We rent out gates, dampers and chute flaps for bulk handling sites, and we want our own electric linear actuator to move them. The hired units get dropped, hosed down, left out in dust and rain, and run into jammed flaps by people who have never seen them before. We'd build about 300 a year. It has to push or pull 5 kN over a 450 mm stroke at 43 mm/s, running up to 15 % of the time. Supply is 380 V three-phase, and the motor should be IP54.

Retracted, the whole thing must stay under 1,100 mm long, or it won't fit our transport racks. Two people have to lift it, so keep it below 65 kg. We'll make new brackets for the body, but the pivot bushes are fixed: 25 mm bore, 30 mm long, 153 mm between their inner faces. At the moving end there's a 20 mm pin through a lug 20 mm thick. Our frames are good for 9 kN, so a jam or a badly set end position must never load them beyond that.

The flap has to stay where it stops when the power is off (nobody works under it), and a site crew must be able to move it by hand in a power cut. They also need to reset both end positions with ordinary hand tools, without opening the machine. I'd like the build cost around €1,000 including the motor. No special electronics that only we can repair, please. How you make the parts and who supplies them is up to you.

The designer's answer:

## What the flap asks of the drive

At 5 kN and 43 mm/s the output is 5,000 × 0.043 = 215 W. A jam matters more to the structure: the frames take 9 kN, so I aim for a peak of 7.9 kN and size the load path for that, pushing and pulling. A hanging 500 kg load plus the rod weighs about 4.96 kN. A start adds an estimated 0.38 kN, so the overload device must stand still up to about 5.34 kN.

## Holding without power, within 1,100 mm

| Choice | Option | Result |
|---|---|---|
| Screw | ball screw | needs less power, but runs back and needs a brake |
| | **Tr30x6 trapezoidal** | holds at rest, costs less, wastes power |
| Motor position | in line | 996 mm at the lower switch point, plus 260 mm of motor, is too long |
| | **beside the screw** | stays at 996 mm |
| Transmission | two gears | at 165 mm centres the wheel is 252 mm across, wider than the bush gap |
| | toothed belt | pulled sideways when the screw floats |
| | **three spur gears** | fit a case 152 mm wide |
| Overload | motor breaker alone | at twice rated torque the thrust is about 12.7 kN |
| | **sprung thrust seat** | measures thrust itself, whatever the grease does |

The cost aim settles the screw: the trapezoidal one saves the ball nut and, if the stopping test bears it out, the brake. Its lead angle is atan(6 / (π × 27)) = 4°, against about 6° of friction.

## Motor and gears

With an estimated 39 % screw efficiency, 5 kN needs 5,000 × 0.006 / (2π × 0.39) = 12.2 N·m at the screw. The speed needs about 430 rpm, so a 1,390 rpm motor wants about 3.25 to 1. Through gears at 94 % that is 4.0 N·m, against 5.1 N·m rated, a margin of 1.27. The input is about 585 W, so a 0.55 kW motor is short and I take a standard 0.75 kW frame 80. A second shaft end with a 12 mm square takes a hand crank. The motor is IP55, with a lip seal at the flange end and a V-ring at the fan end.

The motor flange has a radius of 100 mm and the thrust housing one of 64 mm, so 165 mm between axes leaves 1 mm. Module 2 gears with 20, 40 and 65 teeth fill that distance. The 134 mm wheel clears the drafted case wall by about 2.5 mm. The wheel is 16 mm wide and the idler 30 mm, so they stay in full mesh while the screw floats 6 mm each way.

## A seat that moves before the frame breaks

Two 30205 tapered bearings hold the screw in a sliding iron seat. At each end a stack of four disc springs presses a washer on a shoulder of the housing with 5.6 kN. Rated load therefore moves nothing. DIN 2093 lets such discs be 7.5 % softer or 15 % stiffer, though: at 5.2 kN a start would move the seat, and full travel could reach 7.9 × 1.15 = 9.1 kN. Each stack must therefore be measured and sorted before it is fitted.

At about 6.5 kN the seat has moved 1.4 mm, and a finger on it opens one of two microswitches. The remaining 4.6 mm absorb at least (6.5 + 7.9) / 2 × 4.6 = 33 J. I estimate that rotor and contactor delay bring 15 to 24 J; this needs a test.

## Screw, rod and pivots

- **Screw:** at the upper stop about 610 mm is in compression. With a 23 mm root it buckles at π² × 206,000 × 13,740 / 610² = 75 kN.
- **Nut:** bronze, 60 mm long. About 8.8 full turns carry 2.2 MPa at 5 kN.
- **Heat:** the nut loses 215 / 0.39 − 215 = 336 W running, or 50 W averaged over 15 % duty.
- **Push rod:** 42 mm tube with a 32 mm bore. At its M34 thread the stress is 7,900 / 471 = 17 MPa.
- **Trunnions:** 3.95 kN each at 15.25 mm gives about 40 MPa at the journal's root.
- **Anti-rotation:** a 10 mm key strip in the outer tube holds the nut carrier. At 12.2 N·m it takes about 450 N.

The clevis has a 22 mm gap and a 20 mm hole. It turns in the rod to line up with the lug, and a lock nut holds it.

## End positions set from outside

A trip rod beside the outer tube follows the push rod. Its two dogs work two roller-lever switches, each on a collar that slides along a guide tube and is held by an M6 screw and nut. The dogs pass the rollers, so coasting does not crush a switch. I estimate 2 to 10 mm of coasting loaded and up to 40 mm empty, and allow 45 mm before each hard stop. Both stops load the sprung seat.

## Making 300 a year

| Pieces | Material | Process |
|---|---|---|
| Gear case | cast iron | sand cast over one core, milled; 5.5 mm walls with draft |
| Cover, arm, dogs, switch plates, stay, foot | S235, S355 | laser-cut; most then drilled or milled |
| Gears | 42CrMo4 | turned, hobbed, induction-hardened |
| Barrel, flange, trunnions | S355 | turned and welded; seat bore finished afterwards |
| Seat, nut carrier | cast iron | turned; carrier then milled |
| Nut, guide bush | phosphor bronze | turned |
| Threaded rings, guide cap, rod head, clevis | C45 | turned; clevis then milled |
| Outer tube, guide tube, collars | S235 | drawn tube or bar, cut or turned |
| Push rod | C45 | drawn tube, threaded, ground, chromed |
| Slider, trip bush | acetal | turned |
| Side box | aluminium 6061-T6 | milled from block, no die |

I buy the motor, bearings, disc springs, switches, bellows and wiper, and also the spindle, which is 781 mm long and comes with finished ends.

## Wiring a site electrician can follow

There is no circuit board. The reversing contactors, motor breaker and stop button stand in a separate cabinet, which is not part of this unit. Each direction's contactor coil runs through that direction's overload switch and limit switch, both normally closed, so the other direction stays free. Two supply phases swapped on site would reverse the motor but not its switches, and a jam could then pass 9 kN, so a phase-sequence relay on the cabinet's incoming supply keeps both coil circuits open until the phases are right. It cannot see a swap in the cable from cabinet to motor, so after work on that cable the direction must be tried at mid-stroke with the rod unpinned. The limit-switch cables run behind the tube and the housing to glands in the side box. Power and control each have a keyed socket.

## Assembly and service

1. Fit the lower washer, springs and ring into the welded housing.
2. Lower in the screw with its bearings and seat, then the upper washer, springs and ring.
3. Run on the nut and carrier, add the rod, and lower the outer tube over them.
4. Add the gear case, gears, motor and cover.
5. Fit the side box, limit gear, bellows, arm and clevis, then wire it.

Grease nipples feed the gears, the tapered bearings and, with the rod parked extended, the nut.

## Check against the brief

The model that follows has neither the crank's clutch nor its cover with a switch. No unit goes out on hire until both are in, or without the phase relay in its cabinet; the brake is needed only if its test says so.

| Target | Verdict |
|---|---|
| 5 kN both ways | met by calculation: 6.4 kN at rated torque, if greased |
| 450 mm, 43 mm/s | met: 450 mm between switches, 42.8 mm/s |
| 15 % duty | 50 W average in the nut; temperature to be tested |
| 300 a year | met: no process needs a costly die |
| 380 V, IP54 motor | met: the motor is IP55 |
| Drops, hosing, dust, rain | not yet shown for a direct hose jet: the motor is IP55 at both shaft ends, as IP54 covers only splashes, but the side box, rod wiper and housing breather must pass a jet test, as the bellows have air vents; drops are not covered either, as the limit switches and the crank's shaft end stand out unguarded and need a guard; the rest to be tested |
| No special electronics | met: standard switches, sockets and terminals |
| Under 1,100 mm | met: 996 mm at the lower switch, 958 mm parked |
| Under 65 kg | not yet shown: 57 to 61 kg by estimate as modelled; to be weighed with the guards, the crank's clutch and cover, and the brake if needed; if that is too heavy, the gear case and barrel must be lightened |
| Bushes and lug | met: 152 mm across shoulders, 25 mm pins, 22 mm clevis gap; the gear case is also 152 mm wide, so the new brackets must step back where they pass it |
| Under 9 kN in a jam | under power 7.9 kN with nominal springs at full travel, but missed at 9.1 kN with the stiffest that DIN 2093 allows, until the stacks are sorted; then to be tested; missed by hand, as about 7 N·m on the crank passes 9 kN; a slipping clutch fixed on the crank square must cap it at about 4.8 N·m, which gives 6.4 × 4.8 / 5.1 × 50 / 39 = 7.7 kN at 50 % screw efficiency, above which the screw would not hold at rest; still to be worked out is a clutch that slips both ways between 4.0 and 5.5 N·m, wet or dry, and runs true at motor speed; to be tested with fresh grease |
| Holds without power | met at rest; stopping from full speed under load to be tested; if the load runs on, every unit needs a brake motor with a hand release, which must share the 4 kg left with the guards and the crank's clutch and cover |
| Moved by hand | effort met by calculation, if greased, with a loose 12 mm crank, supplied separately: 244 turns for the stroke, at 4.0 N·m for 5 kN against the clutch's 4.8 N·m, to be tested; safe cranking is missed: returning power could whirl the crank, so the square needs a cover whose switch opens both coil circuits while it is off; its fixing over the clutch, and the switch's place and cable, are still to be worked out |
| Ends reset from outside | met for a shorter stroke: one screw and nut at each collar; if a moved switch then fails, its dog strikes the collar about 50 mm further on, before the hard stop, and can damage the limit gear; a dog that gives way there unharmed is still to be designed |
| About €1,000 | not costed, so every piece must be priced at 300 a year before release; the plain screw, standard motor and simple switches serve it |

Three more points stay open. A well-greased screw that is already running may not lock, so a load over people needs a brake motor. A dry screw can ask more than the motor's rating, so greasing is not optional, and its interval must be laid down before the first hire. The lower switch collar stands 15.5 mm to the motor side of the trunnion axis, and its clamp screw passes close outside the bush's end. The front bracket must be slim there, and its room to tilt must be checked on each frame.

design.py (build123d, millimetres) builds the pieces and their assembly, and ends with product, the parts list, where each made piece names the folder of its shop programs. Its other words: bodies: what moves as one, the first standing still; joins: how the copies of a body hold; joints: a tree, each at 0 in the pose drawn; holds_by: the pair that keeps a setting, or hand, or load; stops: copies that meet at the end of a range; couples: gears, screws, belts and cables; followers: pushed along until they touch; springs: their two ends; cables: drawn only; order: each copy with the way it comes from, and how far; show: about six seconds of the product at work; slings: cloth or cord fast to two bodies; seat: steadied by a rider; yearly: how many are made in a year; spec: the ratings, loads, sizes and flows of such a product; drives: what moves each axis; tools: tool points with their payload. Part 1 of 3:

FILE: design.py
"""Parallel electric push rod: 5 kN, 450 mm stroke, 43 mm/s, standing retracted on its gear case.

Z runs along the rod, X from the screw to the motor, Y along the trunnions.
Heights named ..._Z are above the floor; azimuths are counted from +X.
"""

import math
from functools import cache

from build123d import *


# ---------------------------------------------------------------- main sizes
STROKE = 450  # between the points at which the two limit switches open
OVERRUN = 45  # from each of these to its hard stop; the rod coasts 2 to 10 under load and up to 40 without
PARKED = 7  # the rod stands so far above its lower hard stop
STROKE_START = OVERRUN - PARKED
STROKE_END = STROKE_START + STROKE
FLOAT = 6  # travel of the overload seat each way
MOTOR_X = 165
SLIP, RUN, PRESS, K6 = 0.04, 0.1, 0.02, 0.01  # on the shaft: pilot, running fit, press fit, bearing seat
TIGHT = 0.03  # a hole in steel that grips a bought pin or shaft is so much under its size
PITCH = {3: 0.5, 4: 0.7, 5: 0.8, 6: 1, 8: 1.25, 10: 1.5, 12: 1.75}
TAP_DRILL = {3: 2.5, 4: 3.3, 5: 4.2, 6: 5, 8: 6.8, 10: 8.5}
CLEAR = {3: 3.4, 4: 4.5, 5: 5.5, 6: 6.6, 8: 9, 10: 11, 12: 13}

# Gear case and its cover
COVER_T, COVER_SINK, GASKET_T = 8, 14, 1
CASE_Z, DECK_Z = COVER_T + GASKET_T, 70
CASE_H = DECK_Z - CASE_Z
CASE_L, CASE_W, CASE_R = 314, 152, 4
CASE_X = (CASE_L - CASE_W) / 2  # its middle; the screw stands half a width from the left end
CASE_WALL, DECK_T = 5.5, 12
DRAFT_OUT, DRAFT_IN = 1, 1.5
BARREL_RECESS, MOTOR_RECESS, PINION_HOLE, SPOT_FACE = 3, 4, 50, 2
BEARING_BOSS_D, BEARING_BOSS_Z, IDLER_BOSS_D, IDLER_BOSS_Z = 52, 49, 34, 55
NEEDLE_Z, NEEDLE_LIP_D = 51, 28
NEEDLE_BORE, NEEDLE_D, NEEDLE_W = 25, 32, 16  # needle bearing HK 2516 on an inner ring
NEEDLE_SEAT = NEEDLE_D - PRESS  # N6, which holds and rounds the drawn cup
MOTOR_PCD, MOTOR_SPIGOT, MOTOR_FLANGE_D, MOTOR_FLANGE_T = 165, 130, 200, 12  # IEC 60072 flange FF165
MOTOR_BOLTS = [(MOTOR_X + x, y) for x, y, _ in (p.position for p in PolarLocations(MOTOR_PCD / 2, 4, 45))]
PILLAR_R, POST_R = 12, 8  # bosses inside the walls
PILLARS = [(x, math.copysign(62, y)) for x, y in MOTOR_BOLTS]
END_POSTS, DOWELS = [(-67, -45), (-67, 45)], [(MOTOR_X, -67), (70, 67)]
COVER_SCREWS, COVER_THREAD, MOTOR_THREAD = END_POSTS + PILLARS, 14, 19
DOWEL_L, DOWEL_DEPTH, DOWEL_SEAT = 14, 12, 6  # every dowel is shut in between two blind holes
NIPPLE_AT = (-56, -60)
EARTH_AT, EARTH_AZ, EARTH_THREAD = DOWELS[1], 20, 12  # earth screw, blind in the rear dowel's post
LUG_T, LUG_BARREL = 0.8, 4.4  # its ring lug

# Spur gears, 3.25 to 1
MODULE, PINION_TEETH, IDLER_TEETH, WHEEL_TEETH, BACKLASH = 2, 20, 40, 65, 0.08
IDLER_X = MODULE * (WHEEL_TEETH + IDLER_TEETH) / 2
GEAR_Z, GEAR_W, WHEEL_Z, WHEEL_W = 19, 30, 26, 16
WHEEL_HOLE_D, WHEEL_HOLES = 24, [(p.position.X, p.position.Y) for p in PolarLocations(37, 6, 30)]
PINION_HUB_D, PINION_RECESS_D, PINION_RECESS = 33, 25, 11
KEY, KEYWAY_HUB, KEYWAY_SHAFT, WHEEL_KEY_L, PINION_KEY_L = 6, 2.8, 3.5, 14, 32  # DIN 6885
IDLER_BORE, IDLER_BEARING_D, IDLER_BEARING_W, SPACER_L, SPACER_D = 17, 40, 12, 6, 22  # bearing 6203
IDLER_SEAT = IDLER_BEARING_D - K6  # N7: the outer rings turn
IDLER_PIN_Z, IDLER_PIN_TOP, IDLER_PIN_FOOT, IDLER_PIN_SEAT = 3.5, 65, 12, 5

# Thrust housing
BARREL_D, BARREL_Z, BARREL_TOP = 128, DECK_Z - BARREL_RECESS, 234
SEAT_D, UPPER_BORE = 84, 108
RING_THREAD, RING_Z, RING_T, RING_HOLE_PCD, RING_HOLE_DEPTH = 100, 68, 12, 84, 6  # M100x2 of the preload ring and the seat ring
RELIEF = 4.15  # behind a thread of pitch 2
REGISTER_D, PILOT_D, REGISTER_L = 114, 116, 3  # barrel in its flange; tube flange in the barrel flange
FOOT_PCD, FOOT_START, FOOT_THREAD, FOOT_DOWEL = 116, 30, 15, (58, 0)  # six M6 and a dowel under the barrel
FLANGE_D, FLANGE_PCD, FLANGE_AZ, BARREL_FLANGE_T, TUBE_FLANGE_T = 156, 134, -65, 16, 12
FLANGE_Z = BARREL_TOP + BARREL_FLANGE_T
FLANGE_TOP = FLANGE_Z + TUBE_FLANGE_T
TRUNNION_Z, TRUNNION_D, TRUNNION_L, TRUNNION_COLLAR_D, TRUNNION_COLLAR_L = 105, 25, 30, 36, 14.5
TRUNNION_Y, TRUNNION_SOCKET = 61.5, 5  # spot face and socket
BREATHER_AZ, BREATHER_Z = 125, 215  # at the back, under the flange; the rod draws 0.6 litres a stroke

# Overload seat. Each stack presses its washer on a shoulder with 5600 N, so the seat stands still under the rated load.
DISC_D, DISC_BORE, DISC_T, DISC_H, DISCS = 90, 46, 2.5, 4.5, 4  # DIN 2093 C 90, 5.7 high when free
STACK_H, STACK_BORE = DISCS * DISC_H, DISC_D + 1
SPIGOT_D, SPIGOT_L = DISC_BORE - 1, STACK_H - FLOAT  # on both rings: it leads the discs in and ends the float
THRUST_D, THRUST_BORE, THRUST_T, WELL_D, WELL = 90, 40, 4, 48, 4  # thrust washers; the seat ring's well for spent grease
TAPER_BORE, TAPER_D, TAPER_T, CUP_W, CONE_W, CUP_SPACING = 25, 52, 16.25, 13, 15, 5.5  # bearing 30205
CUP_RECESS = TAPER_T - CUP_W  # the cones end flush with the land, so the thrust washers stay clear of the cages (DIN 5418)
LOWER_STACK_Z = RING_Z + RING_T
LAND_Z, LAND_L = LOWER_STACK_Z + STACK_H + THRUST_T, 2 * (CUP_RECESS + CUP_W) + CUP_SPACING  # the barrel's bore for the seat
LAND_MID, LAND_TOP = LAND_Z + LAND_L / 2, LAND_Z + LAND_L
UPPER_STACK_Z = LAND_TOP + THRUST_T
SEAT_RING_Z = UPPER_STACK_Z + STACK_H
SEAT_RING_TOP = SEAT_RING_Z + RING_T
SEAT_Z, SEAT_L, SEAT_GREASE_D = LAND_Z + RUN / 2, LAND_L - RUN, 3
LOWER_CUP_Z, UPPER_CUP_Z = LAND_MID - CUP_SPACING / 2, LAND_MID + CUP_SPACING / 2
FINGER_Z, FINGER_D, FINGER_ROOT, FINGER_THREAD = 108, 8, 41, 10
CAM_D, CAM_FROM, CAM_TO, DRIVER_SLOT_W, DRIVER_SLOT = 14, 85, 94, 1.5, 1.5  # the finger's head, from the screw's axis

# Spindle and nut
SHAFT_Z, WHEEL_SEAT, LOCKNUT_T, INNER_RING_L, SHAFT_COLLAR_D = 16, 20, 9, 32, 32
SCREW_D, SCREW_ROOT, LEAD, NUT_MINOR, NUT_MAJOR = 30, 23, 6, 24, 31  # ISO 2904 Tr30x6
SCREW_GROOVE, NUT_GROOVE, FLANK = 2.0, 2.1, 15  # width at the root, and half the thread angle
SHAFT_COLLAR_TOP, THREAD_Z, THREAD_TOP = SEAT_RING_TOP - 2, SEAT_RING_TOP + 2, 785
SHAFT_WHEEL, SHAFT_RING_END = WHEEL_Z - SHAFT_Z, WHEEL_Z + WHEEL_W + INNER_RING_L - SHAFT_Z  # shoulders, from the spindle's lower end
SHAFT_JOURNAL, SHAFT_COLLAR = LOWER_CUP_Z - TAPER_T + 0.5 - SHAFT_Z, UPPER_CUP_Z + TAPER_T - SHAFT_Z
TIP_GUIDE_L, TIP_GUIDE_BORE, TIP_THREAD_L = 12, 16, 21
SPINDLE_TOP = THREAD_TOP + TIP_GUIDE_L + 0.3
CARRIER_Z, CARRIER_D, CARRIER_L, CARRIER_LIP = SEAT_RING_TOP + PARKED, 59.3, 86, 5
NUT_Z, NUT_D, NUT_L = CARRIER_Z + CARRIER_LIP, 40, 60
NUT_PIN_R, NUT_PIN_L, NUT_PIN_D, NUT_PIN_POINT = 17, 12, 5.5, 4  # dog-point screws ISO 4028 M8
NUT_AZ, NUT_GREASE_D, CARRIER_GREASE_D = 60, 4, 6  # the line of the nut's pins; the grease holes lie across it
GREASE_GROOVE_W, GREASE_GROOVE_L, GREASE_GROOVE = 8, 68, 1.5
NUT_PHASE = (THREAD_Z + LEAD / 2 + LEAD * NUT_AZ / 360 - NUT_Z) % LEAD

# Outer tube and its guide
TUBE_D, TUBE_BORE, TUBE_Z, TUBE_TOP = 70, 60, 176, 825
STRIP_W, STRIP_T, STRIP_Z, STRIP_L, STRIP_AZ = 10, 5, 178, 612, 90  # key strip
STRIP_R = math.sqrt((TUBE_BORE / 2) ** 2 - (STRIP_W / 2) ** 2) - STRIP_T
KEY_SLOT_W, KEY_SLOT_R, FLARE, FLARE_L = STRIP_W + 0.5, STRIP_R - 0.8, 3, 9  # the slot's flared mouth finds the strip
STRIP_SCREW_Z, STRIP_SINK = range(190, 790, 98), 12.2  # countersunk M5 at the back
TUBE_NIPPLE_AZ, TUBE_NIPPLE_Z = NUT_AZ + 90, CARRIER_Z + CARRIER_L / 2 + STROKE_END + 20  # feeds the nut wherever the rod parks extended
CAP_THREAD, CAP_THREAD_L, CAP_HEAD, CAP_HOLE_PCD, CAP_HOLE_DEPTH = 62, 20, 11, 59, 5  # M62x2
BUSH_D, BUSH_L, WIPER_D, WIPER_W, WIPER_LIP_D, WIPER_LIP = 48, 25, 50, 5, 47.5, 1.5  # ISO 6195 A groove for the wiper
CAP_Z, CAP_TOP = TUBE_TOP - CAP_THREAD_L, TUBE_TOP + CAP_HEAD
CAP_NOSE = CAP_Z - (CARRIER_Z + CARRIER_L + STROKE_END + OVERRUN)
BUSH_Z, WIPER_Z = CAP_Z - CAP_NOSE + 2, CAP_TOP - WIPER_LIP - WIPER_W

# Push rod, head and clevis
ROD_D, ROD_BORE, ROD_Z, ARM_Z = 42, 32, NUT_Z + NUT_L, 855
ROD_THREAD_L, ROD_LOCK_Z, HEAD_THREAD, HEAD_THREAD_L = 23, 257, 34, 35  # M42x1.5 below, M34x2 above
ARM_T, ARM_W, ARM_ROOT_W, HEAD_D, HEAD_T, HEAD_L = 6, 26, 34, 60, 5, 23.5
HEAD_Z, CLEVIS_Z = ARM_Z + ARM_T, 885
CLEVIS_D, CLEVIS_L, CLEVIS_GAP, CLEVIS_ROOT, CLEVIS_HOLE, CLEVIS_HOLE_AT, CLEVIS_AZ = 45, 73, 22, 11, 20, 53, -20
STUD_L = 60  # the clevis's M34x2
HEAD_HOLE_PCD, HEAD_HOLE_D = 51, 4  # for a pin spanner
BOOT_D, BOOT_CORE, BOOT_Z, BOOT_FOLDS, BOOT_PITCH, BOOT_CUFF, CLOTH = 116, 76, 806, 14, 2.4, 8, 0.7
BOOT_TOP = ARM_Z - 0.5

# Limit gear
TRIP_R, TRIP_AZ, SLOT_AZ = 115, -72, -28
GUIDE_D, GUIDE_BORE, GUIDE_Z, GUIDE_TOP = 25, 19, 46, 801
END_CAP_D, END_CAP_L, END_CAP_FLOOR = 33, 14, 4
SLOT_W, SLOT_Z, SLOT_TOP, DIMPLE_D, DIMPLE = 9, 86, 769, 6.2, 1.2
COLLAR_D, COLLAR_L, COLLAR_BORE, COLLAR_GAP, TOP_BOSS_D, TOP_LIP = 40, 18, 25.6, 13, 32, 3
FOOT_COLLAR_Z, TOP_COLLAR_Z = 263, 783
BAR_W, BAR_T = 20, 10
BAND_Z, BAND_D, BAND_W, BAND_GAP, EAR_T, EAR_END, EAR_HOLE = 785, 86, 12, 2, 10, 58, 50
TRIP_D, TRIP_BORE, TRIP_Z, TRIP_TOP, TRIP_THREAD = 16, 10, 88, 806, 30  # tapped M12 for the stud
TRIP_STUD_TOP, SLIDER_L, SLIDER_SPIGOT, TRIP_BUSH_L, TRIP_BUSH_HEAD = 886, 10, 26, 15, 3
STUD_FLOAT, STUD_PLAY, STUD_WASHER_T = 2, 0.3, 2.5  # the stud floats in the arm, so that the key strip takes the screw's torque
PLATE_T, PLATE_FACE, PLATE_END = 6, 2, 112  # the switch's face is 2 from the guide's axis
LOWER_AZ, LOWER_COLLAR_Z, LOWER_SWITCH_Z = 11, 76, 130
UPPER_AZ, UPPER_COLLAR_Z, UPPER_SWITCH_Z = 62, 773, 745
LEVER_AT, LEVER_L, ROLLER_D, LEVER_TRAVEL = 41, 38, 17.5, 70
LEVER_TRIP = 20  # each switch opens after so many degrees; its roller then climbs on the dog's flank, and the dog passes on
LOWER_REST, LOWER_LEVER, UPPER_REST = -15, 48, 20  # below level: the lower lever free and on the flank, the upper one free
SWITCH_HOLES = [(x, y) for x in (20, 64) for y in (-15, 15)]
DOG_T, DOG_NECK, DOG_INNER, DOG_ARM, DOG_OUTER, DOG_PAD, DOG_SEAT = 10, 8, 21.2, 25.4, 31.5, 9, 27.5
DOG_FLANK = LEVER_AT - LEVER_L * math.cos(math.radians(LOWER_LEVER)) - ROLLER_D / 2
UPPER_DOG_H, UPPER_DOG_RISE = 14, 26  # its neck; from the neck's middle to the finger's tip
LOWER_DOG_Z = LOWER_SWITCH_Z - LEVER_L * math.sin(math.radians(LOWER_REST + LEVER_TRIP)) + (ROLLER_D + DOG_T) / 2 - STROKE_START
UPPER_DOG_Z = UPPER_SWITCH_Z - LEVER_L * math.sin(math.radians(UPPER_REST - LEVER_TRIP)) - ROLLER_D / 2 - UPPER_DOG_RISE - STROKE_END

# Side box with the overload switches
BOX_W, BOX_Z, BOX_TOP, BOX_FRONT, BOX_WING, LID_T = 86, 36, 135, -100, -49, 3
BOX_WALL, BOX_FLOOR, BOX_BACK, BOX_STEP_Z, BOX_POST, LID_EDGE, LID_PAD = 5, -80, -77, 71, 15, 5, 9
BOX_H, BOX_MID = BOX_TOP - BOX_Z, (BOX_TOP + BOX_Z) / 2
LID_PITCH = (BOX_W - 2 * LID_EDGE, BOX_H - 2 * LID_EDGE)
FOAM_T, FOAM_GAP = 3, 2  # the box's two gaskets, free and squeezed
SADDLE_FLAT, SADDLE_W, SADDLE_H = -63, 22, 50  # flat on the barrel for the rear one
BOX_SCREW_Z, BOX_SCREW_SEAT, BOX_THREAD, LID_THREAD = (FINGER_Z - 17, FINGER_Z + 17), -73, 7.5, 10.5
BOX_COUNTERBORE, FINGER_WAY = 9.5, FINGER_D + 2
ENTRY_X, ENTRY_Z = -90, (78, 98, 58)  # two glands and the control socket at the back
CHASSIS_INNER, CHASSIS_OUTER, CHASSIS_LOW, CHASSIS_HIGH, CHASSIS_T, CHASSIS_SETTING = 8.5, 30.5, -35, 19, 4, 1.5  # from the finger
CHASSIS_FACE = BOX_FLOOR - CHASSIS_T
MICRO_L, MICRO_H, MICRO_T, MICRO_ROLLER_D = 27.8, 15.9, 10.3, 4.8  # V-15 pattern with a short roller lever
MICRO_HOLES, MICRO_HINGE, MICRO_ROLLER = [(-2, -13.1), (20.2, -2.8)], Vector(-2.5, 1.5), Vector(18.1, 5.9)
MICRO_FREE, MICRO_PRESSED = 1.4, 4.5  # degrees of the lever from where it stands
CAM_LEAD = 5  # each roller stands so far ahead of the finger's head, which opens its switch after 1.4, at 6500 N, and passes on
MICRO_AT = Vector(CAM_LEAD, -math.sqrt(((CAM_D + MICRO_ROLLER_D) / 2) ** 2 - CAM_LEAD ** 2)) - MICRO_ROLLER
TERMINAL_Z, TERMINAL_Y, TERMINAL_SCREW_Y = 62, (-12, -4, 4, 12), 20
# The chassis' holes, from the finger: -1 is the push switch on its left, 1 the pull switch on its right.
CHASSIS_SCREWS = {side: [(side * x, CHASSIS_LOW + 8) for x in (14, 25)] for side in (-1, 1)}
MICRO_SCREWS = {side: [(-side * (MICRO_AT.Y + y), side * (MICRO_AT.X + x)) for x, y in MICRO_HOLES] for side in (-1, 1)}
TERMINAL_SCREWS = [(side * TERMINAL_SCREW_Y, TERMINAL_Z - FINGER_Z) for side in (-1, 1)]

# Clips of the limit switches' cables, at the back
CABLE_AZ, CLIP_Z, CLIP_HIGH, DECK_CLIP_X, DECK_CLIP_Y = 112, (360, 530, 700), 5.5, (30, -14), 69.5
CLIP_R, DECK_CLIP_Z = TUBE_D / 2 + CLIP_HIGH, DECK_Z + CLIP_HIGH

# Motor, from its flange face
MOTOR_SHAFT_D, MOTOR_SHAFT_L, CRANK_SQUARE, CRANK_END = 19, 40, 12, 292  # IEC 60072 shaft 19 x 40
FRAME_D, FRAME_FROM, FRAME_TO, FIN_TIP_D, FIN_PITCH = 132, 34, 168, 162, 14.5
STATOR_D, STATOR_BORE, STATOR_FROM, STATOR_L = 120, 75, 64, 78
FRONT_BEARING, REAR_BEARING, FAN_FROM = 8, 176, 204
COWL_D, COWL_FROM, COWL_CREASE, COWL_TOP, COWL_TOP_D, COWL_SCREW, COWL_AZ = 170, 166, 244, 260, 131, 187, -3
GRILLE_D, GRILLE_PITCH, GRILLE_HOLE, LUG_AZ = 110, 9.7, 7.2, -12
TBOX, TBOX_AT, TBOX_FROM, TBOX_TO, STUD_PITCH = 86, 90, 70, 118, 20  # terminal box at the back

UP = (Align.CENTER, Align.CENTER, Align.MIN)
DOWN = (Align.CENTER, Align.CENTER, Align.MAX)
FLIP = Rot(180, 0, 0)


# ---------------------------------------------------------------- sketches and holes
def polar(r, azimuth, z=0):
    return Vector(r, 0, z).rotate(Axis.Z, azimuth)


def radial(azimuth, r, z):
    """A place at radius r whose Z points away from the axis."""
    return Rot(0, 0, azimuth) * Pos(r, 0, z) * Rot(0, 90, 0)


def section(*corners):
    """Half section of a round piece, from corners (diameter, z) or (diameter, z, chamfer)."""
    points = []
    for k, (d, z, *chamfered) in enumerate(corners):
        here = Vector(d / 2, z)
        beside = [Vector(c[0] / 2, c[1]) for c in (corners[k - 1], corners[(k + 1) % len(corners)])]
        points += [here + (p - here).normalized() * chamfered[0] for p in beside] if chamfered else [here]
    with BuildSketch(Plane.XZ) as half:
        Polygon(*points, align=None)
    return half.sketch


def ring_section(bore, outside, length, edge=0.5):
    return section((bore, 0, edge), (outside, 0, edge), (outside, length, edge), (bore, length, edge))


def drill_depth(d, thread):
    return thread + 3 * PITCH[d]


@cache
def tapped(d, thread):
    """What a blind tapped hole takes away, from z = 0 down."""
    core, deep = TAP_DRILL[d], drill_depth(d, thread)
    with BuildPart() as hole:
        revolve(section((0, 0), (d, 0), (d, -thread), (core, -thread), (core, -deep), (0, -deep - 0.3 * core)), Axis.Z)
    return hole.part


def seat(d, depth):
    """What a bored seat with a lead-in takes away, from z = 0 down."""
    with BuildPart() as hole:
        revolve(section((0, 0), (d + 1, 0), (d, -0.5), (d, -depth), (0, -depth)), Axis.Z)
    return hole.part


def tooth_gaps(teeth):
    """The gaps of an involute spur gear that has a tooth on +X."""
    pitch_r = MODULE * teeth / 2
    base, root, tip = pitch_r * math.cos(math.radians(20)), pitch_r - 1.25 * MODULE, pitch_r + 1.1 * MODULE
    involute = lambda r: math.tan(a := math.acos(min(base / r, 1))) - a
    half_gap = lambda r: math.degrees((math.pi * MODULE / 2 + BACKLASH) / (2 * pitch_r) + involute(r) - involute(pitch_r))
    start = max(base, root)
    radii = [start + (tip - start) * (k / 4) ** 1.5 for k in range(5)]
    with BuildSketch() as gap:
        with BuildLine():
            for side in (1, -1):
                flank = [polar(r, side * half_gap(r)) for r in radii]
                Spline(*flank)
                Line(flank[-1], (tip + 1, 0))
                if start > root:
                    Line(flank[0], polar(root, side * half_gap(root)))
            ThreePointArc(polar(root, half_gap(root)), (root, 0), polar(root, -half_gap(root)))
        make_face()
    with BuildSketch() as gaps:
        with PolarLocations(0, teeth, 180 / teeth):
            add(gap.sketch)
    return gaps.sketch


def thread_groove(root_d, width, mouth_d):
    """One right-hand turn of a trapezoidal groove that starts on +X at z = 0."""
    mouth = width + abs(mouth_d - root_d) * math.tan(math.radians(FLANK))
    with BuildPart() as groove:
        with BuildLine() as path:
            Helix(LEAD, LEAD, (root_d + mouth_d) / 4)
        sweep(section((root_d, -width / 2), (mouth_d, -mouth / 2), (mouth_d, mouth / 2), (root_d, width / 2)), path.line, is_frenet=True)
    return groove.part


# ---------------------------------------------------------------- gear case
def case_outline(grow=0.0):
    with BuildSketch() as outline:
        with Locations((CASE_X, 0)):
            RectangleRounded(CASE_L + 2 * grow, CASE_W + 2 * grow, CASE_R + grow)
    return outline.sketch


def case_opening(grow=0.0):
    with BuildSketch() as opening:
        with Locations((CASE_X, 0)):
            Rectangle(CASE_L - 2 * (CASE_WALL - grow), CASE_W - 2 * (CASE_WALL - grow))
        for x, y in PILLARS:  # the outer two fill their corners
            with Locations((x + 10 * (x > MOTOR_X), y + math.copysign(10, y))):
                RectangleRounded(2 * (PILLAR_R - grow) + 20 * (x > MOTOR_X), 2 * (PILLAR_R - grow) + 20, PILLAR_R - 1 - grow, mode=Mode.SUBTRACT)
        with Locations(*END_POSTS, *DOWELS):
            Circle(POST_R - grow, mode=Mode.SUBTRACT)
        edge = lambda v: abs(abs(v.Y) - CASE_W / 2 + CASE_WALL - grow) < 1e-6 or abs(abs(v.X - CASE_X) - CASE_L / 2 + CASE_WALL - grow) < 1e-6
        fillet(opening.vertices().filter_by(edge), 5 + grow)
    return opening.sketch


def case_block(stock=0.0):
    with BuildPart() as block:
        extrude(Pos(0, 0, -stock) * case_outline(stock * math.tan(math.radians(DRAFT_OUT))), CASE_H + 2 * stock, taper=DRAFT_OUT)
    return block.part


def case_casting(stock=0.0):
    """The case as cast, with machining stock on its rim, deck and bosses."""
    ceiling = CASE_H - DECK_T
    with BuildPart() as casting:
        add(case_block(stock))
        extrude(Pos(0, 0, -stock) * case_opening(stock * math.tan(math.radians(DRAFT_IN))), ceiling + stock, taper=DRAFT_IN, mode=Mode.SUBTRACT)
        for x, d, z in ((0, BEARING_BOSS_D, BEARING_BOSS_Z), (IDLER_X, IDLER_BOSS_D, IDLER_BOSS_Z)):
            high = ceiling - (z - CASE_Z) + stock
            with Locations((x, 0, ceiling)):
                Cone(d / 2 - high / 5, d / 2, high, align=DOWN)
        fillet(casting.edges().filter_by_position(Axis.Z, ceiling - 0.01, ceiling + 0.01), 2.5)
    return casting.part


def make_gear_case():
    with BuildPart() as case:
        add(case_casting())
        with Locations((0, 0, CASE_H)):
            add(seat(BARREL_D, BARREL_RECESS), mode=Mode.SUBTRACT)
            Hole(NEEDLE_LIP_D / 2)
            with PolarLocations(FOOT_PCD / 2, 6, FOOT_START):
                Hole(CLEAR[6] / 2, DECK_T + 1)
            with Locations(FOOT_DOWEL):
                Hole(3, BARREL_RECESS + DOWEL_SEAT)
            with Locations(NIPPLE_AT):
                Hole(5, DECK_T + 1)  # M10x1
            with Locations(EARTH_AT):
                add(tapped(5, EARTH_THREAD), mode=Mode.SUBTRACT)
            with Locations((MOTOR_X, 0)):
                add(seat(MOTOR_SPIGOT, MOTOR_RECESS), mode=Mode.SUBTRACT)
                Hole(PINION_HOLE / 2)
            with Locations(*MOTOR_BOLTS):
                add(tapped(10, MOTOR_THREAD), mode=Mode.SUBTRACT)
        with Locations((0, 0, CASE_H - BARREL_RECESS)):
            add(seat(NEEDLE_SEAT, BARREL_Z - NEEDLE_Z), mode=Mode.SUBTRACT)
        with Locations((IDLER_X, 0, CASE_H)):
            Hole((IDLER_BORE - PRESS) / 2)
        with Locations((0, 0, CASE_H - DECK_T + SPOT_FACE)):  # spot faces under the barrel's screws
            with PolarLocations(FOOT_PCD / 2, 6, FOOT_START):
                Cylinder(6, 4, align=DOWN, mode=Mode.SUBTRACT)
        with Locations(*[Pos(x, y) * FLIP for x, y in COVER_SCREWS]):
            add(tapped(6, COVER_THREAD), mode=Mode.SUBTRACT)
        with Locations(*DOWELS):
            Hole(3, DOWEL_DEPTH)
    return case.part


def make_bottom_cover():
    with BuildPart() as cover:
        extrude(case_outline(), COVER_T)
        with Locations(*[Pos(x, y) * FLIP for x, y in COVER_SCREWS]):
            CounterSinkHole(CLEAR[6] / 2, COVER_SINK / 2, counter_sink_angle=90)
        with Locations(*[(x, y, COVER_T) for x, y in DOWELS]):
            Hole(3, DOWEL_SEAT)
        with Locations((IDLER_X, 0, COVER_T)):
            add(seat(IDLER_PIN_FOOT, IDLER_PIN_SEAT), mode=Mode.SUBTRACT)
    return cover.part


def make_cover_gasket():
    with BuildPart() as gasket:
        extrude(case_outline(), GASKET_T)
        extrude(case_opening(), GASKET_T, mode=Mode.SUBTRACT)
        with Locations(*COVER_SCREWS, *DOWELS):
            Hole(CLEAR[6] / 2)
    return gasket.part


# ---------------------------------------------------------------- gears
def tip_d(teeth):
    return MODULE * (teeth + 2)


def hub_keyway(bore):
    with BuildSketch() as keyway:
        Rectangle(bore / 2 + KEYWAY_HUB, KEY, align=(Align.MIN, Align.CENTER))
    return keyway.sketch


def make_pinion():
    """Warmed and pushed on until it is flush with the shaft's end, on which its washer is screwed tight."""
    d, bore, length = tip_d(PINION_TEETH), MOTOR_SHAFT_D - TIGHT, DECK_Z - GEAR_Z
    with BuildPart() as pinion:
        revolve(section((PINION_RECESS_D, 0, 0.5), (d, 0, 1), (d, GEAR_W, 1), (PINION_HUB_D, GEAR_W), (PINION_HUB_D, length, 1),
                        (bore, length, 0.5), (bore, PINION_RECESS), (PINION_RECESS_D, PINION_RECESS)), Axis.Z)
        extrude(hub_keyway(bore), length, mode=Mode.SUBTRACT)
        extrude(tooth_gaps(PINION_TEETH), GEAR_W, mode=Mode.SUBTRACT)
    return pinion.part


def make_pinion_washer():
    with BuildPart() as washer:
        revolve(ring_section(CLEAR[6], PINION_RECESS_D - 1, 3, 0.3), Axis.Z)
    return washer.part


def make_idler():
    d, land = tip_d(IDLER_TEETH), IDLER_BEARING_D - 5
    with BuildPart() as idler:
        revolve(section((IDLER_SEAT, 0, 0.5), (d, 0, 1), (d, GEAR_W, 1), (IDLER_SEAT, GEAR_W, 0.5), (IDLER_SEAT, GEAR_W - IDLER_BEARING_W),
                        (land, GEAR_W - IDLER_BEARING_W), (land, IDLER_BEARING_W), (IDLER_SEAT, IDLER_BEARING_W)), Axis.Z)
        extrude(tooth_gaps(IDLER_TEETH), GEAR_W, mode=Mode.SUBTRACT)
    return idler.part


def make_idler_pin():
    collar, shoulder, top = CASE_Z - IDLER_PIN_Z, GEAR_Z - IDLER_PIN_Z, IDLER_PIN_TOP - IDLER_PIN_Z
    with BuildPart() as pin:
        revolve(section((0, 0), (IDLER_PIN_FOOT - RUN, 0, 0.5), (IDLER_PIN_FOOT - RUN, collar), (SPACER_D, collar, 0.5), (SPACER_D, shoulder, 0.5),
                        (IDLER_BORE + K6, shoulder), (IDLER_BORE + K6, top, 1), (0, top)), Axis.Z)
    return pin.part


def make_idler_spacer():
    with BuildPart() as spacer:
        revolve(ring_section(IDLER_BORE + 0.5, SPACER_D, SPACER_L, 0.3), Axis.Z)
    return spacer.part


def make_wheel():
    with BuildPart() as wheel:
        revolve(ring_section(WHEEL_SEAT, tip_d(WHEEL_TEETH), WHEEL_W, 0.8), Axis.Z)
        extrude(hub_keyway(WHEEL_SEAT), WHEEL_W, mode=Mode.SUBTRACT)
        extrude(tooth_gaps(WHEEL_TEETH), WHEEL_W, mode=Mode.SUBTRACT)
        with Locations(*WHEEL_HOLES):  # lightening holes
            Hole(WHEEL_HOLE_D / 2)
    return wheel.part


# ---------------------------------------------------------------- thrust housing
def make_barrel():
    """From each end: a ring's thread and shoulder, then the bore that guides a spring stack. The seat slides in the land between."""
    d, top, mid = BARREL_D - RUN, BARREL_TOP - BARREL_Z, LAND_MID - BARREL_Z
    land, shoulder = LAND_Z - BARREL_Z, LOWER_STACK_Z - BARREL_Z
    lower = [(SEAT_D, land, 0.5), (STACK_BORE, land), (STACK_BORE, shoulder, 0.5), (RING_THREAD + 0.5, shoulder),
             (RING_THREAD + 0.5, shoulder - RELIEF), (RING_THREAD, shoulder - RELIEF), (RING_THREAD, 0)]
    upper = [(c[0], 2 * mid - c[1], *c[2:]) for c in reversed(lower)]
    with BuildPart() as barrel:
        revolve(section((d, 0, 0.5), (d, top), (REGISTER_D - RUN, top), (REGISTER_D - RUN, top + REGISTER_L, 0.5),
                        (UPPER_BORE, top + REGISTER_L), (UPPER_BORE, 2 * mid), *upper, *lower), Axis.Z)
        with Locations(*[radial(azimuth, TRUNNION_Y, TRUNNION_Z - BARREL_Z) for azimuth in (90, 270)]):
            Cylinder(TRUNNION_COLLAR_D / 2 + 0.5, 5, align=UP, mode=Mode.SUBTRACT)
            Hole(TRUNNION_D / 2, TRUNNION_SOCKET + 0.5)
        with BuildSketch(Plane.YZ.offset(-BARREL_D / 2)):  # guides the finger
            with Locations((0, FINGER_Z - BARREL_Z)):
                SlotCenterToCenter(2 * FLOAT + 1, FINGER_D, rotation=90)
        extrude(amount=BARREL_D / 4, mode=Mode.SUBTRACT)
        with Locations(radial(180, -SADDLE_FLAT, FINGER_Z - BARREL_Z)):  # seat of the saddle gasket
            Box(SADDLE_H + 2, 2 * SADDLE_W, 2, align=UP, mode=Mode.SUBTRACT)
        with Locations(*[radial(180, -SADDLE_FLAT, z - BARREL_Z) for z in BOX_SCREW_Z]):
            add(tapped(5, BOX_THREAD), mode=Mode.SUBTRACT)
        with Locations(*[radial(BREATHER_AZ, BARREL_D / 2, z - BARREL_Z) for z in (BREATHER_Z, LAND_MID)]):  # breather; the bearings' nipple
            Hole(5, BARREL_D / 4)  # M10x1
        with Locations(*[p * FLIP for p in PolarLocations(FOOT_PCD / 2, 6, FOOT_START)]):
            add(tapped(6, FOOT_THREAD), mode=Mode.SUBTRACT)
        with Locations(FOOT_DOWEL):
            Hole(3, DOWEL_DEPTH)
    return barrel.part


def barrel_flange_blank(stock=0.0):
    top = BARREL_FLANGE_T + stock
    with BuildPart() as blank:
        revolve(section((REGISTER_D, 0, 0.5), (FLANGE_D, 0, 1), (FLANGE_D, top, 0.5 + stock), (REGISTER_D, top)), Axis.Z)
    return blank.part


def make_barrel_flange():
    with BuildPart() as flange:
        add(barrel_flange_blank())
        with Locations((0, 0, BARREL_FLANGE_T)):
            add(seat(PILOT_D, REGISTER_L + 0.5), mode=Mode.SUBTRACT)
        with PolarLocations(FLANGE_PCD / 2, 6):
            Hole(4)  # M8
    return flange.part


def make_trunnion():
    end, d = TRUNNION_COLLAR_L + TRUNNION_L, TRUNNION_D - SLIP  # 25 f9 for the bracket's bushes
    with BuildPart() as trunnion:
        revolve(section((0, -TRUNNION_SOCKET), (d, -TRUNNION_SOCKET, 0.5), (d, 0), (TRUNNION_COLLAR_D, 0), (TRUNNION_COLLAR_D, TRUNNION_COLLAR_L, 3),
                        (d, TRUNNION_COLLAR_L), (d, end, 1.5), (0, end)), Axis.Z)
    return trunnion.part


def make_preload_ring():
    """Tightened on the barrel's shoulder. It also shuts the needle bearing in."""
    top = RING_T + SPIGOT_L
    with BuildPart() as ring:
        revolve(section((NEEDLE_LIP_D, 0, 0.5), (RING_THREAD, 0, 1.2), (RING_THREAD, RING_T, 1.2), (SPIGOT_D, RING_T), (SPIGOT_D, top, 0.5),
                        (THRUST_BORE, top, 0.3), (THRUST_BORE, RING_T), (NEEDLE_LIP_D, RING_T, 0.5)), Axis.Z)
        with PolarLocations(RING_HOLE_PCD / 2, 4):  # for a pin spanner
            Hole(3, RING_HOLE_DEPTH)
    return ring.part


def make_seat_ring():
    """Tightened on the barrel's shoulder. Its well, and its long gap round the spindle's collar, keep the nut's waste from the bearings."""
    bore = SHAFT_COLLAR_D + 1
    with BuildPart() as ring:
        revolve(section((bore, -SPIGOT_L, 0.5), (SPIGOT_D, -SPIGOT_L, 0.5), (SPIGOT_D, 0), (RING_THREAD, 0, 1.2), (RING_THREAD, RING_T, 1.2),
                        (WELL_D, RING_T, 0.5), (WELL_D, RING_T - WELL), (bore, RING_T - WELL, 0.5)), Axis.Z)
        with Locations((0, 0, RING_T)):
            with PolarLocations(RING_HOLE_PCD / 2, 4):  # for a pin spanner
                Hole(3, RING_HOLE_DEPTH)
    return ring.part


def make_thrust_washer():
    with BuildPart() as disc:
        Cylinder(THRUST_D / 2, THRUST_T, align=UP)
        Hole(THRUST_BORE / 2)
    return disc.part


def make_sliding_seat():
    d, cup = SEAT_D - RUN, LOWER_CUP_Z - SEAT_Z
    lower = [(TAPER_D - 7, cup), (TAPER_D - PRESS, cup), (TAPER_D - PRESS, 0, 0.5), (d, 0, 1)]
    with BuildPart() as slide:
        revolve(section(*lower, *[(c[0], SEAT_L - c[1], *c[2:]) for c in reversed(lower)]), Axis.Z)
        with Locations(radial(180, FINGER_ROOT, FINGER_Z - SEAT_Z)):
            Cylinder(FINGER_D / 2 + 0.5, 3, align=UP, mode=Mode.SUBTRACT)
            add(tapped(5, FINGER_THREAD), mode=Mode.SUBTRACT)
        with Locations(radial(BREATHER_AZ, d / 2, SEAT_L / 2)):  # leads the grease in between the bearings
            Hole(SEAT_GREASE_D / 2, SEAT_D / 4)
    return slide.part


def make_finger():
    """Its round head is the cam for both overload switches."""
    d, neck, end = FINGER_D - 0.2, CAM_FROM - FINGER_ROOT, CAM_TO - FINGER_ROOT
    with BuildPart() as finger:
        revolve(section((0, 1.5 - FINGER_THREAD), (5, 1.5 - FINGER_THREAD, 0.5), (5, -2), (3.8, -2), (3.8, 0), (d, 0), (d, neck),
                        (CAM_D, neck, 0.3), (CAM_D, end, 0.3), (0, end)), Axis.Z)
        with Locations((0, 0, end)):
            Box(2 * CAM_D, DRIVER_SLOT_W, DRIVER_SLOT, align=DOWN, mode=Mode.SUBTRACT)
    return finger.part


# ---------------------------------------------------------------- screw and nut
def make_spindle():
    wheel, ring_end, journal, collar = SHAFT_WHEEL, SHAFT_RING_END, SHAFT_JOURNAL, SHAFT_COLLAR
    neck, start, end, top = (z - SHAFT_Z for z in (SHAFT_COLLAR_TOP, THREAD_Z, THREAD_TOP, SPINDLE_TOP))
    core, tip = SCREW_ROOT - 0.2, TIP_GUIDE_BORE - RUN
    with BuildPart() as spindle:
        revolve(section((0, start), (core, start), (SCREW_D, start + 3.6), (SCREW_D, end, 3.6), (0, end)), Axis.Z)
        with Locations(*[(0, 0, start + LEAD * turn) for turn in range(-1, math.ceil((end - start) / LEAD) + 1)]):
            add(thread_groove(SCREW_ROOT, SCREW_GROOVE, SCREW_D + 1), mode=Mode.SUBTRACT)
        revolve(section((0, 0), (WHEEL_SEAT, 0, 0.7), (WHEEL_SEAT, wheel - 1), (18.4, wheel - 1), (18.4, wheel + 1), (WHEEL_SEAT + K6, wheel + 1),  # M20x1
                        (WHEEL_SEAT + K6, ring_end), (SCREW_ROOT, ring_end), (SCREW_ROOT, journal - 14), (TAPER_BORE, journal - 13),
                        (TAPER_BORE, journal - 1.5), (22.7, journal - 1.5), (22.7, journal + 1), (TAPER_BORE + K6, journal + 1),  # M25x1.5
                        (TAPER_BORE + K6, collar), (SHAFT_COLLAR_D, collar, 0.5), (SHAFT_COLLAR_D, neck, 0.5), (core, neck), (core, start),
                        (tip, start), (tip, top, 0.5), (0, top)), Axis.Z)
        with BuildSketch(Plane.YZ.offset(WHEEL_SEAT / 2 - KEYWAY_SHAFT)):
            with Locations((0, wheel + WHEEL_W / 2 + 1)):
                SlotOverall(WHEEL_KEY_L, KEY, rotation=90)
        extrude(amount=KEY, mode=Mode.SUBTRACT)
        with Locations((0, 0, top)):
            add(tapped(10, TIP_THREAD_L), mode=Mode.SUBTRACT)
    return spindle.part


def nut_blank():
    d = NUT_D - SLIP
    with BuildPart() as blank:
        revolve(section((NUT_MINOR, 0, 3.7), (d, 0, 0.5), (d, NUT_L, 0.5), (NUT_MINOR, NUT_L, 3.7)), Axis.Z)
    return blank.part


def make_nut():
    with BuildPart() as nut:
        add(nut_blank())
        with Locations(*[(0, 0, NUT_PHASE + z) for z in range(-LEAD, NUT_L + LEAD, LEAD)]):
            add(thread_groove(NUT_MAJOR, NUT_GROOVE, NUT_MINOR - 1), mode=Mode.SUBTRACT)
        with Locations(*[radial(azimuth, NUT_PIN_R, NUT_L / 2) for azimuth in (0, 180)]):
            Cylinder(NUT_PIN_D / 2 + 0.1, 5, align=UP, mode=Mode.SUBTRACT)
        with Locations(radial(90, 0, NUT_L / 2)):  # through both sides, so the nut may go in either way
            Hole(NUT_GREASE_D / 2)
    return nut.part


def make_nut_carrier():
    """Its ends are the rod's hard stops. Both load the sliding seat, so an overload switch cuts in if a limit switch fails."""
    top, half = CARRIER_LIP + NUT_L, KEY_SLOT_W / 2
    with BuildPart() as carrier:
        revolve(section((NUT_MAJOR + 2, 0, 0.5), (CARRIER_D, 0, 1.5), (CARRIER_D, CARRIER_L, 2.5), (ROD_D, CARRIER_L, 0.3), (ROD_D, top + 2.15),  # M42x1.5
                        (ROD_D + 0.5, top + 2.15), (ROD_D + 0.5, top - 2), (NUT_D, top - 2), (NUT_D, CARRIER_LIP), (NUT_MAJOR + 2, CARRIER_LIP)), Axis.Z)
        with BuildSketch(Plane(radial(STRIP_AZ, KEY_SLOT_R, CARRIER_L))):  # runs on the key strip
            Rectangle(CARRIER_L, KEY_SLOT_W, align=(Align.MIN, Align.CENTER))
            Polygon((0, -half - FLARE), (FLARE_L, -half), (FLARE_L, half), (0, half + FLARE), align=None)
        extrude(amount=8, mode=Mode.SUBTRACT)
        with Locations(radial(NUT_AZ, 0, CARRIER_LIP + NUT_L / 2)):
            Hole(4)  # M8
        with BuildSketch(Plane(radial(TUBE_NIPPLE_AZ, CARRIER_D / 2 - GREASE_GROOVE, CARRIER_L / 2))):
            SlotOverall(GREASE_GROOVE_L, GREASE_GROOVE_W)
        extrude(amount=2 * GREASE_GROOVE, mode=Mode.SUBTRACT)
        with Locations(radial(TUBE_NIPPLE_AZ, CARRIER_D / 2, CARRIER_LIP + NUT_L / 2)):
            Hole(CARRIER_GREASE_D / 2, 14)
        with Locations(radial(STRIP_AZ + 180, CARRIER_D / 2, ROD_LOCK_Z - CARRIER_Z)):
            Hole(3, 12)  # M6
    return carrier.part


def make_tip_guide():
    with BuildPart() as guide:
        revolve(ring_section(TIP_GUIDE_BORE, ROD_BORE - 0.6, TIP_GUIDE_L, 0.8), Axis.Z)
    return guide.part


# ---------------------------------------------------------------- outer tube
def make_outer_tube():
    length, thread = TUBE_TOP - TUBE_Z, CAP_THREAD_L + 4
    with BuildPart() as tube:
        revolve(section((TUBE_BORE, 0), (TUBE_D, 0), (TUBE_D, length), (CAP_THREAD, length), (CAP_THREAD, length - thread),
                        (TUBE_BORE, length - thread)), Axis.Z)
        with Locations(*[radial(STRIP_AZ, TUBE_D / 2, z - TUBE_Z) for z in STRIP_SCREW_Z]):
            CounterSinkHole(CLEAR[5] / 2, STRIP_SINK / 2, 8, counter_sink_angle=90)
        with Locations(radial(TUBE_NIPPLE_AZ, TUBE_D / 2, TUBE_NIPPLE_Z - TUBE_Z)):
            Hole(5, 8)  # M10x1
    return tube.part


def tube_flange_blank(stock=0.0):
    bore, spigot, top = TUBE_D + 0.3, PILOT_D - RUN + 2 * stock, TUBE_FLANGE_T
    with BuildPart() as blank:
        revolve(section((bore, -REGISTER_L, 0.5), (spigot, -REGISTER_L, 0.5 + stock), (spigot, -stock), (FLANGE_D, -stock, 0.5 + stock),
                        (FLANGE_D, top, 1), (bore + 11, top), (bore + 2, top + 4.5), (bore, top + 4.5)), Axis.Z)
    return blank.part


def make_tube_flange():
    with BuildPart() as flange:
        add(tube_flange_blank())
        with PolarLocations(FLANGE_PCD / 2, 6, FLANGE_AZ):
            Hole(CLEAR[8] / 2)
    return flange.part


def make_key_strip():
    with BuildPart() as strip:
        Box(STRIP_T, STRIP_W, STRIP_L, align=UP)
        with Locations(*[radial(0, 0, z - STRIP_Z) for z in STRIP_SCREW_Z]):
            Hole(2.5)  # M5
    return strip.part


def make_guide_cap():
    """Its nose centres it in the tube and stops the nut carrier."""
    top, groove, bush, nose = CAP_THREAD_L + CAP_HEAD, WIPER_Z - CAP_Z, BUSH_Z + BUSH_L - CAP_Z, TUBE_BORE - 0.6
    with BuildPart() as cap:
        revolve(section((BUSH_D, -CAP_NOSE, 0.8), (nose, -CAP_NOSE, 1), (nose, 0), (CAP_THREAD, 1.3), (CAP_THREAD, CAP_THREAD_L - RELIEF),
                        (CAP_THREAD - 3, CAP_THREAD_L - RELIEF), (CAP_THREAD - 3, CAP_THREAD_L), (TUBE_D, CAP_THREAD_L), (TUBE_D, top, 1),
                        (WIPER_LIP_D, top, 0.5), (WIPER_LIP_D, groove + WIPER_W), (WIPER_D, groove + WIPER_W), (WIPER_D, groove), (ROD_D + 2, groove),
                        (ROD_D + 2, bush), (BUSH_D, bush)), Axis.Z)
        with Locations((0, 0, top)):
            with PolarLocations(CAP_HOLE_PCD / 2, 2):  # for a pin spanner
                Hole(2.5, CAP_HOLE_DEPTH)
    return cap.part


def make_guide_bush():
    """Its bore closes to the rod's size as it is pressed in."""
    with BuildPart() as bush:
        revolve(ring_section(ROD_D + 3 * PRESS, BUSH_D + 4 * PRESS, BUSH_L, 0.6), Axis.Z)
    return bush.part


# ---------------------------------------------------------------- push rod
def make_push_rod():
    length, thread, d = ARM_Z - ROD_Z, HEAD_THREAD_L, ROD_D - RUN  # f8 once it is chromed
    with BuildPart() as rod:
        revolve(section((ROD_BORE, 0), (ROD_D, 0), (ROD_D, ROD_THREAD_L), (d, ROD_THREAD_L), (d, length), (HEAD_THREAD, length),
                        (HEAD_THREAD, length - thread), (ROD_BORE, length - thread)), Axis.Z)
    return rod.part


def make_rod_head():
    """The clevis's lock nut; it also clamps the drive arm on the rod's end."""
    with BuildPart() as head:
        revolve(section((HEAD_THREAD, 0), (HEAD_D, 0, 0.5), (HEAD_D, HEAD_T, 1), (ROD_D, HEAD_T), (ROD_D, HEAD_L, 0.5), (HEAD_THREAD, HEAD_L)), Axis.Z)
        with PolarLocations(HEAD_HOLE_PCD / 2, 2):
            Hole(HEAD_HOLE_D / 2)
    return head.part


def make_clevis():
    """On site it is turned in the rod until its pin is parallel to the trunnions; the rod head then locks the thread."""
    with BuildPart() as clevis:
        revolve(section((0, -STUD_L), (HEAD_THREAD, -STUD_L, 1.3), (HEAD_THREAD, -RELIEF), (HEAD_THREAD - 3, -RELIEF), (HEAD_THREAD - 3, 0),
                        (CLEVIS_D, 0, 1), (CLEVIS_D, CLEVIS_L, 0.8), (0, CLEVIS_L)), Axis.Z)
        with Locations((0, 0, CLEVIS_ROOT)):
            Box(CLEVIS_GAP, 2 * CLEVIS_D, CLEVIS_L, align=UP, mode=Mode.SUBTRACT)
        with Locations(radial(0, 0, CLEVIS_HOLE_AT)):  # 20 H9 for an ISO 2341 pin
            Hole(CLEVIS_HOLE / 2)
    return clevis.part


def make_drive_arm():
    with BuildPart() as arm:
        with BuildSketch() as outline:
            Circle(HEAD_D / 2 - 1)
            Polygon((0, -ARM_ROOT_W / 2), (TRIP_R + 15, -ARM_W / 2), (TRIP_R + 15, ARM_W / 2), (0, ARM_ROOT_W / 2), align=None)
            fillet(outline.vertices().filter_by_position(Axis.X, 1, TRIP_R).filter_by(lambda v: abs(v.Y) > 1), 8)
            fillet(outline.vertices().group_by(Axis.X)[-1], 3)
            with Locations((TRIP_R, 0)):  # the M12 stud floats in it
                SlotCenterToCenter(2, 12 + 2 * STUD_FLOAT, mode=Mode.SUBTRACT)
        extrude(amount=ARM_T)
        Hole(HEAD_THREAD / 2 + 0.25)
    return arm.part


# ---------------------------------------------------------------- limit gear
def make_trip_rod():
    length = TRIP_TOP - TRIP_Z
    with BuildPart() as rod:
        revolve(section((TRIP_BORE, 0), (TRIP_D, 0), (TRIP_D, length), (12, length), (12, length - TRIP_THREAD), (TRIP_BORE, length - TRIP_THREAD)), Axis.Z)
        with Locations(*[radial(0, 0, z - TRIP_Z) for z in (LOWER_DOG_Z, UPPER_DOG_Z)]):
            Hole(2)  # M4 through both walls
    return rod.part


def make_trip_slider():
    """The lower dog's screw goes through its spigot."""
    d, spigot = GUIDE_BORE - 0.6, TRIP_BORE - 0.4
    with BuildPart() as slider:
        revolve(section((0, -SLIDER_L), (d, -SLIDER_L, 1), (d, 0, 0.5), (spigot, 0), (spigot, SLIDER_SPIGOT, 1), (0, SLIDER_SPIGOT)), Axis.Z)
        with Locations(radial(0, 0, LOWER_DOG_Z - TRIP_Z)):
            Hole(CLEAR[4] / 2)
    return slider.part


def make_trip_bush():
    """Its head is caught between the guide tube and the top collar's lip."""
    bore, d = TRIP_D + 0.4, GUIDE_BORE - 0.2
    with BuildPart() as bush:
        revolve(section((bore, -TRIP_BUSH_L), (d, -TRIP_BUSH_L, 0.5), (d, 0), (GUIDE_D, 0), (GUIDE_D, TRIP_BUSH_HEAD, 0.8),
                        (bore, TRIP_BUSH_HEAD, 0.5)), Axis.Z)
    return bush.part

def make_dog():
    """The lower one. Its neck passes through the guide tube's slot, its arm clears the open collar, and its pad meets the roller."""
    turn = LOWER_AZ - SLOT_AZ
    with BuildPart() as dog:
        with BuildSketch() as outline:
            Polygon((0, 0), polar(2 * DOG_ARM, turn - 90), (2 * DOG_ARM, 0), align=None)
            Circle(DOG_ARM, mode=Mode.INTERSECT)
            with Locations(Rot(0, 0, turn) * Pos(DOG_FLANK, 0)):
                Rectangle(DOG_PAD, DOG_OUTER, align=(Align.MAX, Align.MAX))
            Circle(DOG_INNER, mode=Mode.SUBTRACT)
            Rectangle(DOG_SEAT, DOG_NECK, align=(Align.MIN, Align.CENTER))
            Circle(TRIP_D / 2, mode=Mode.SUBTRACT)
            fillet(outline.vertices().sort_by_distance((DOG_INNER, -DOG_NECK / 2, 0))[0], 2)
        extrude(amount=DOG_T / 2, both=True)
        with Locations(radial(0, 0, 0)):
            Hole(CLEAR[4] / 2)
    return dog.part


def make_upper_dog():
    """It stands upright in the slot. Its finger lifts the roller and passes outside the upper collar."""
    half = UPPER_DOG_H / 2
    with BuildPart() as dog:
        with BuildSketch() as outline:
            Polygon((TRIP_D / 2, -half), (DOG_SEAT, -half), (DOG_SEAT, half - 2), (DOG_OUTER, half + 2), (DOG_OUTER, UPPER_DOG_RISE),
                    (DOG_INNER, UPPER_DOG_RISE), (DOG_INNER, half), (TRIP_D / 2, half), align=None)
            fillet(outline.vertices().sort_by_distance((DOG_INNER, half, 0))[0], 1)
        extrude(amount=DOG_NECK / 2, both=True)
        with Locations(radial(0, 0, 0)):
            Hole(CLEAR[4] / 2)
    return dog.part


def make_guide_tube():
    with BuildPart() as tube:
        length = GUIDE_TOP - GUIDE_Z
        revolve(section((GUIDE_BORE, 0, 0.8), (GUIDE_D, 0), (GUIDE_D, length), (GUIDE_BORE, length, 0.8)), Axis.Z)
        with BuildSketch(Plane.YZ):
            with Locations((0, (SLOT_Z + SLOT_TOP) / 2 - GUIDE_Z)):
                SlotOverall(SLOT_TOP - SLOT_Z, SLOT_W, rotation=90)
        extrude(amount=GUIDE_D, mode=Mode.SUBTRACT)
        with Locations(radial(180, GUIDE_D / 2 - DIMPLE, FOOT_COLLAR_Z + COLLAR_L / 2 - GUIDE_Z)):  # the open collar's screw clocks the slot
            Cylinder(DIMPLE_D / 2, 2, align=UP, mode=Mode.SUBTRACT)
    return tube.part


def make_collar():
    with BuildPart() as collar:
        revolve(ring_section(COLLAR_BORE, COLLAR_D, COLLAR_L, 0.8), Axis.Z)
        with Locations(radial(180, COLLAR_D / 2, COLLAR_L / 2)):
            Hole(3, 10)  # M6
    return collar.part


def make_open_collar():
    with BuildPart() as collar:
        add(make_collar())
        with Locations(radial(0, 0, COLLAR_L / 2)):  # lets the lower dog pass
            Box(COLLAR_L, COLLAR_GAP, COLLAR_D, align=UP, mode=Mode.SUBTRACT)
    return collar.part


def make_top_collar():
    lip = GUIDE_TOP + TRIP_BUSH_HEAD - TOP_COLLAR_Z
    with BuildPart() as collar:
        revolve(section((COLLAR_BORE, 0, 0.8), (COLLAR_D, 0, 0.8), (COLLAR_D, COLLAR_L, 0.8), (TOP_BOSS_D, COLLAR_L), (TOP_BOSS_D, lip + TOP_LIP, 1.5),
                        (TRIP_D + 2, lip + TOP_LIP, 0.5), (TRIP_D + 2, lip), (COLLAR_BORE, lip)), Axis.Z)
        with Locations(radial(180, COLLAR_D / 2, COLLAR_L / 2)):
            Hole(3, 10)  # M6
    return collar.part


FOOT_REACH = polar(TRIP_R, TRIP_AZ) - polar(FLANGE_PCD / 2, FLANGE_AZ)


def make_foot():
    """From one of the flange bolts, at its origin, to the open collar."""
    with BuildPart() as foot:
        with BuildSketch():
            Circle(BAR_W / 2)
            Rectangle(FOOT_REACH.length, BAR_W, align=(Align.MIN, Align.CENTER))
            with Locations((FOOT_REACH.length, 0)):
                Circle(COLLAR_D / 2, mode=Mode.SUBTRACT)
        extrude(amount=BAR_T)
        Hole(CLEAR[8] / 2)
    return foot.part


def make_clamp_cap():
    """Half of the split ring round the outer tube. Its bolts are drawn to 2 N m."""
    with BuildPart() as cap:
        with BuildSketch() as outline:
            Circle(BAND_D / 2)
            Rectangle(BAND_GAP + 2 * EAR_T, 2 * EAR_END)
            fillet(outline.vertices().filter_by(lambda v: v.X > 0 and abs(v.Y) > 1), 1.5)
            Circle(TUBE_D / 2, mode=Mode.SUBTRACT)
            split(bisect_by=Plane.YZ.offset(BAND_GAP / 2))
        extrude(amount=BAND_W)
        with Locations(*[Pos(0, y, BAND_W / 2) * Rot(0, 90, 0) for y in (-EAR_HOLE, EAR_HOLE)]):
            Hole(CLEAR[6] / 2)
    return cap.part


def make_stay():
    """The ring's other half, with an arm to the top collar."""
    with BuildPart() as stay:
        add(make_clamp_cap())
        with BuildSketch():
            Rectangle(TRIP_R, BAR_W, align=(Align.MIN, Align.CENTER))
            Circle(TUBE_D / 2 + 1, mode=Mode.SUBTRACT)
            with Locations((TRIP_R, 0)):
                Circle(COLLAR_D / 2, mode=Mode.SUBTRACT)
        extrude(amount=BAND_W)
        fillet(stay.edges().filter_by(Axis.Z).filter_by_position(Axis.X, TUBE_D / 2 + 2, BAND_D / 2).filter_by(lambda e: abs(e.center().Y) > 1), 6)
    return stay.part


def switch_plate(rise, outline):
    """A plate whose root is welded to a collar at the origin, with its switch's lever at height rise."""
    with BuildPart() as plate:
        with BuildSketch() as flat:
            Polygon((COLLAR_D / 2, 8), (COLLAR_D / 2, -8), *outline, align=None)
            fillet(flat.vertices().filter_by(lambda v: v.X > COLLAR_D / 2 + 1), 2)
        extrude(amount=PLATE_T)
        with Locations(*[(LEVER_AT + x, rise + y) for x, y in SWITCH_HOLES]):
            Hole(2)  # M4
    return plate.part


def make_lower_switch_plate():
    rise = LOWER_SWITCH_Z - LOWER_COLLAR_Z
    return switch_plate(rise, [(34, -8), (56, rise - 22), (PLATE_END, rise - 22), (PLATE_END, rise + 22), (27, rise + 22), (27, 8)])


def make_upper_switch_plate():
    rise = UPPER_SWITCH_Z - UPPER_COLLAR_Z
    return switch_plate(rise, [(27, -8), (27, rise - 22), (PLATE_END, rise - 22), (PLATE_END, 15), (33, 15), (27, 8)])


# ---------------------------------------------------------------- side box
def box_opening():
    with BuildSketch() as opening:
        Rectangle(BOX_W - 2 * BOX_WALL, BOX_H - 2 * BOX_WALL)
        with GridLocations(*LID_PITCH, 2, 2):
            Circle(BOX_POST / 2, mode=Mode.SUBTRACT)
        fillet(opening.vertices(), 4.5)
    return opening.sketch


def on_box(x):
    """The plane across the side box at x, seen from the lid: its X is the product's -Y, its Y is up."""
    return Plane((x, 0, BOX_MID), x_dir=(0, -1, 0), z_dir=(-1, 0, 0))


def box_rim(beyond=0.0, play=0.0):
    """The box's front without the four corner pads that the lid is screwed down on."""
    with BuildSketch() as rim:
        Rectangle(BOX_W + 2 * beyond, BOX_H - 2 * (LID_PAD + play))
        Rectangle(BOX_W - 2 * (LID_PAD + play), BOX_H + 2 * beyond)
        fillet(rim.vertices().sort_by_distance((0, 0, 0))[:4], LID_PAD - LID_EDGE + play)
    return rim.sketch


def finger_way():
    with BuildSketch() as way:
        SlotCenterToCenter(2 * FLOAT, FINGER_WAY, rotation=90)
    return way.sketch
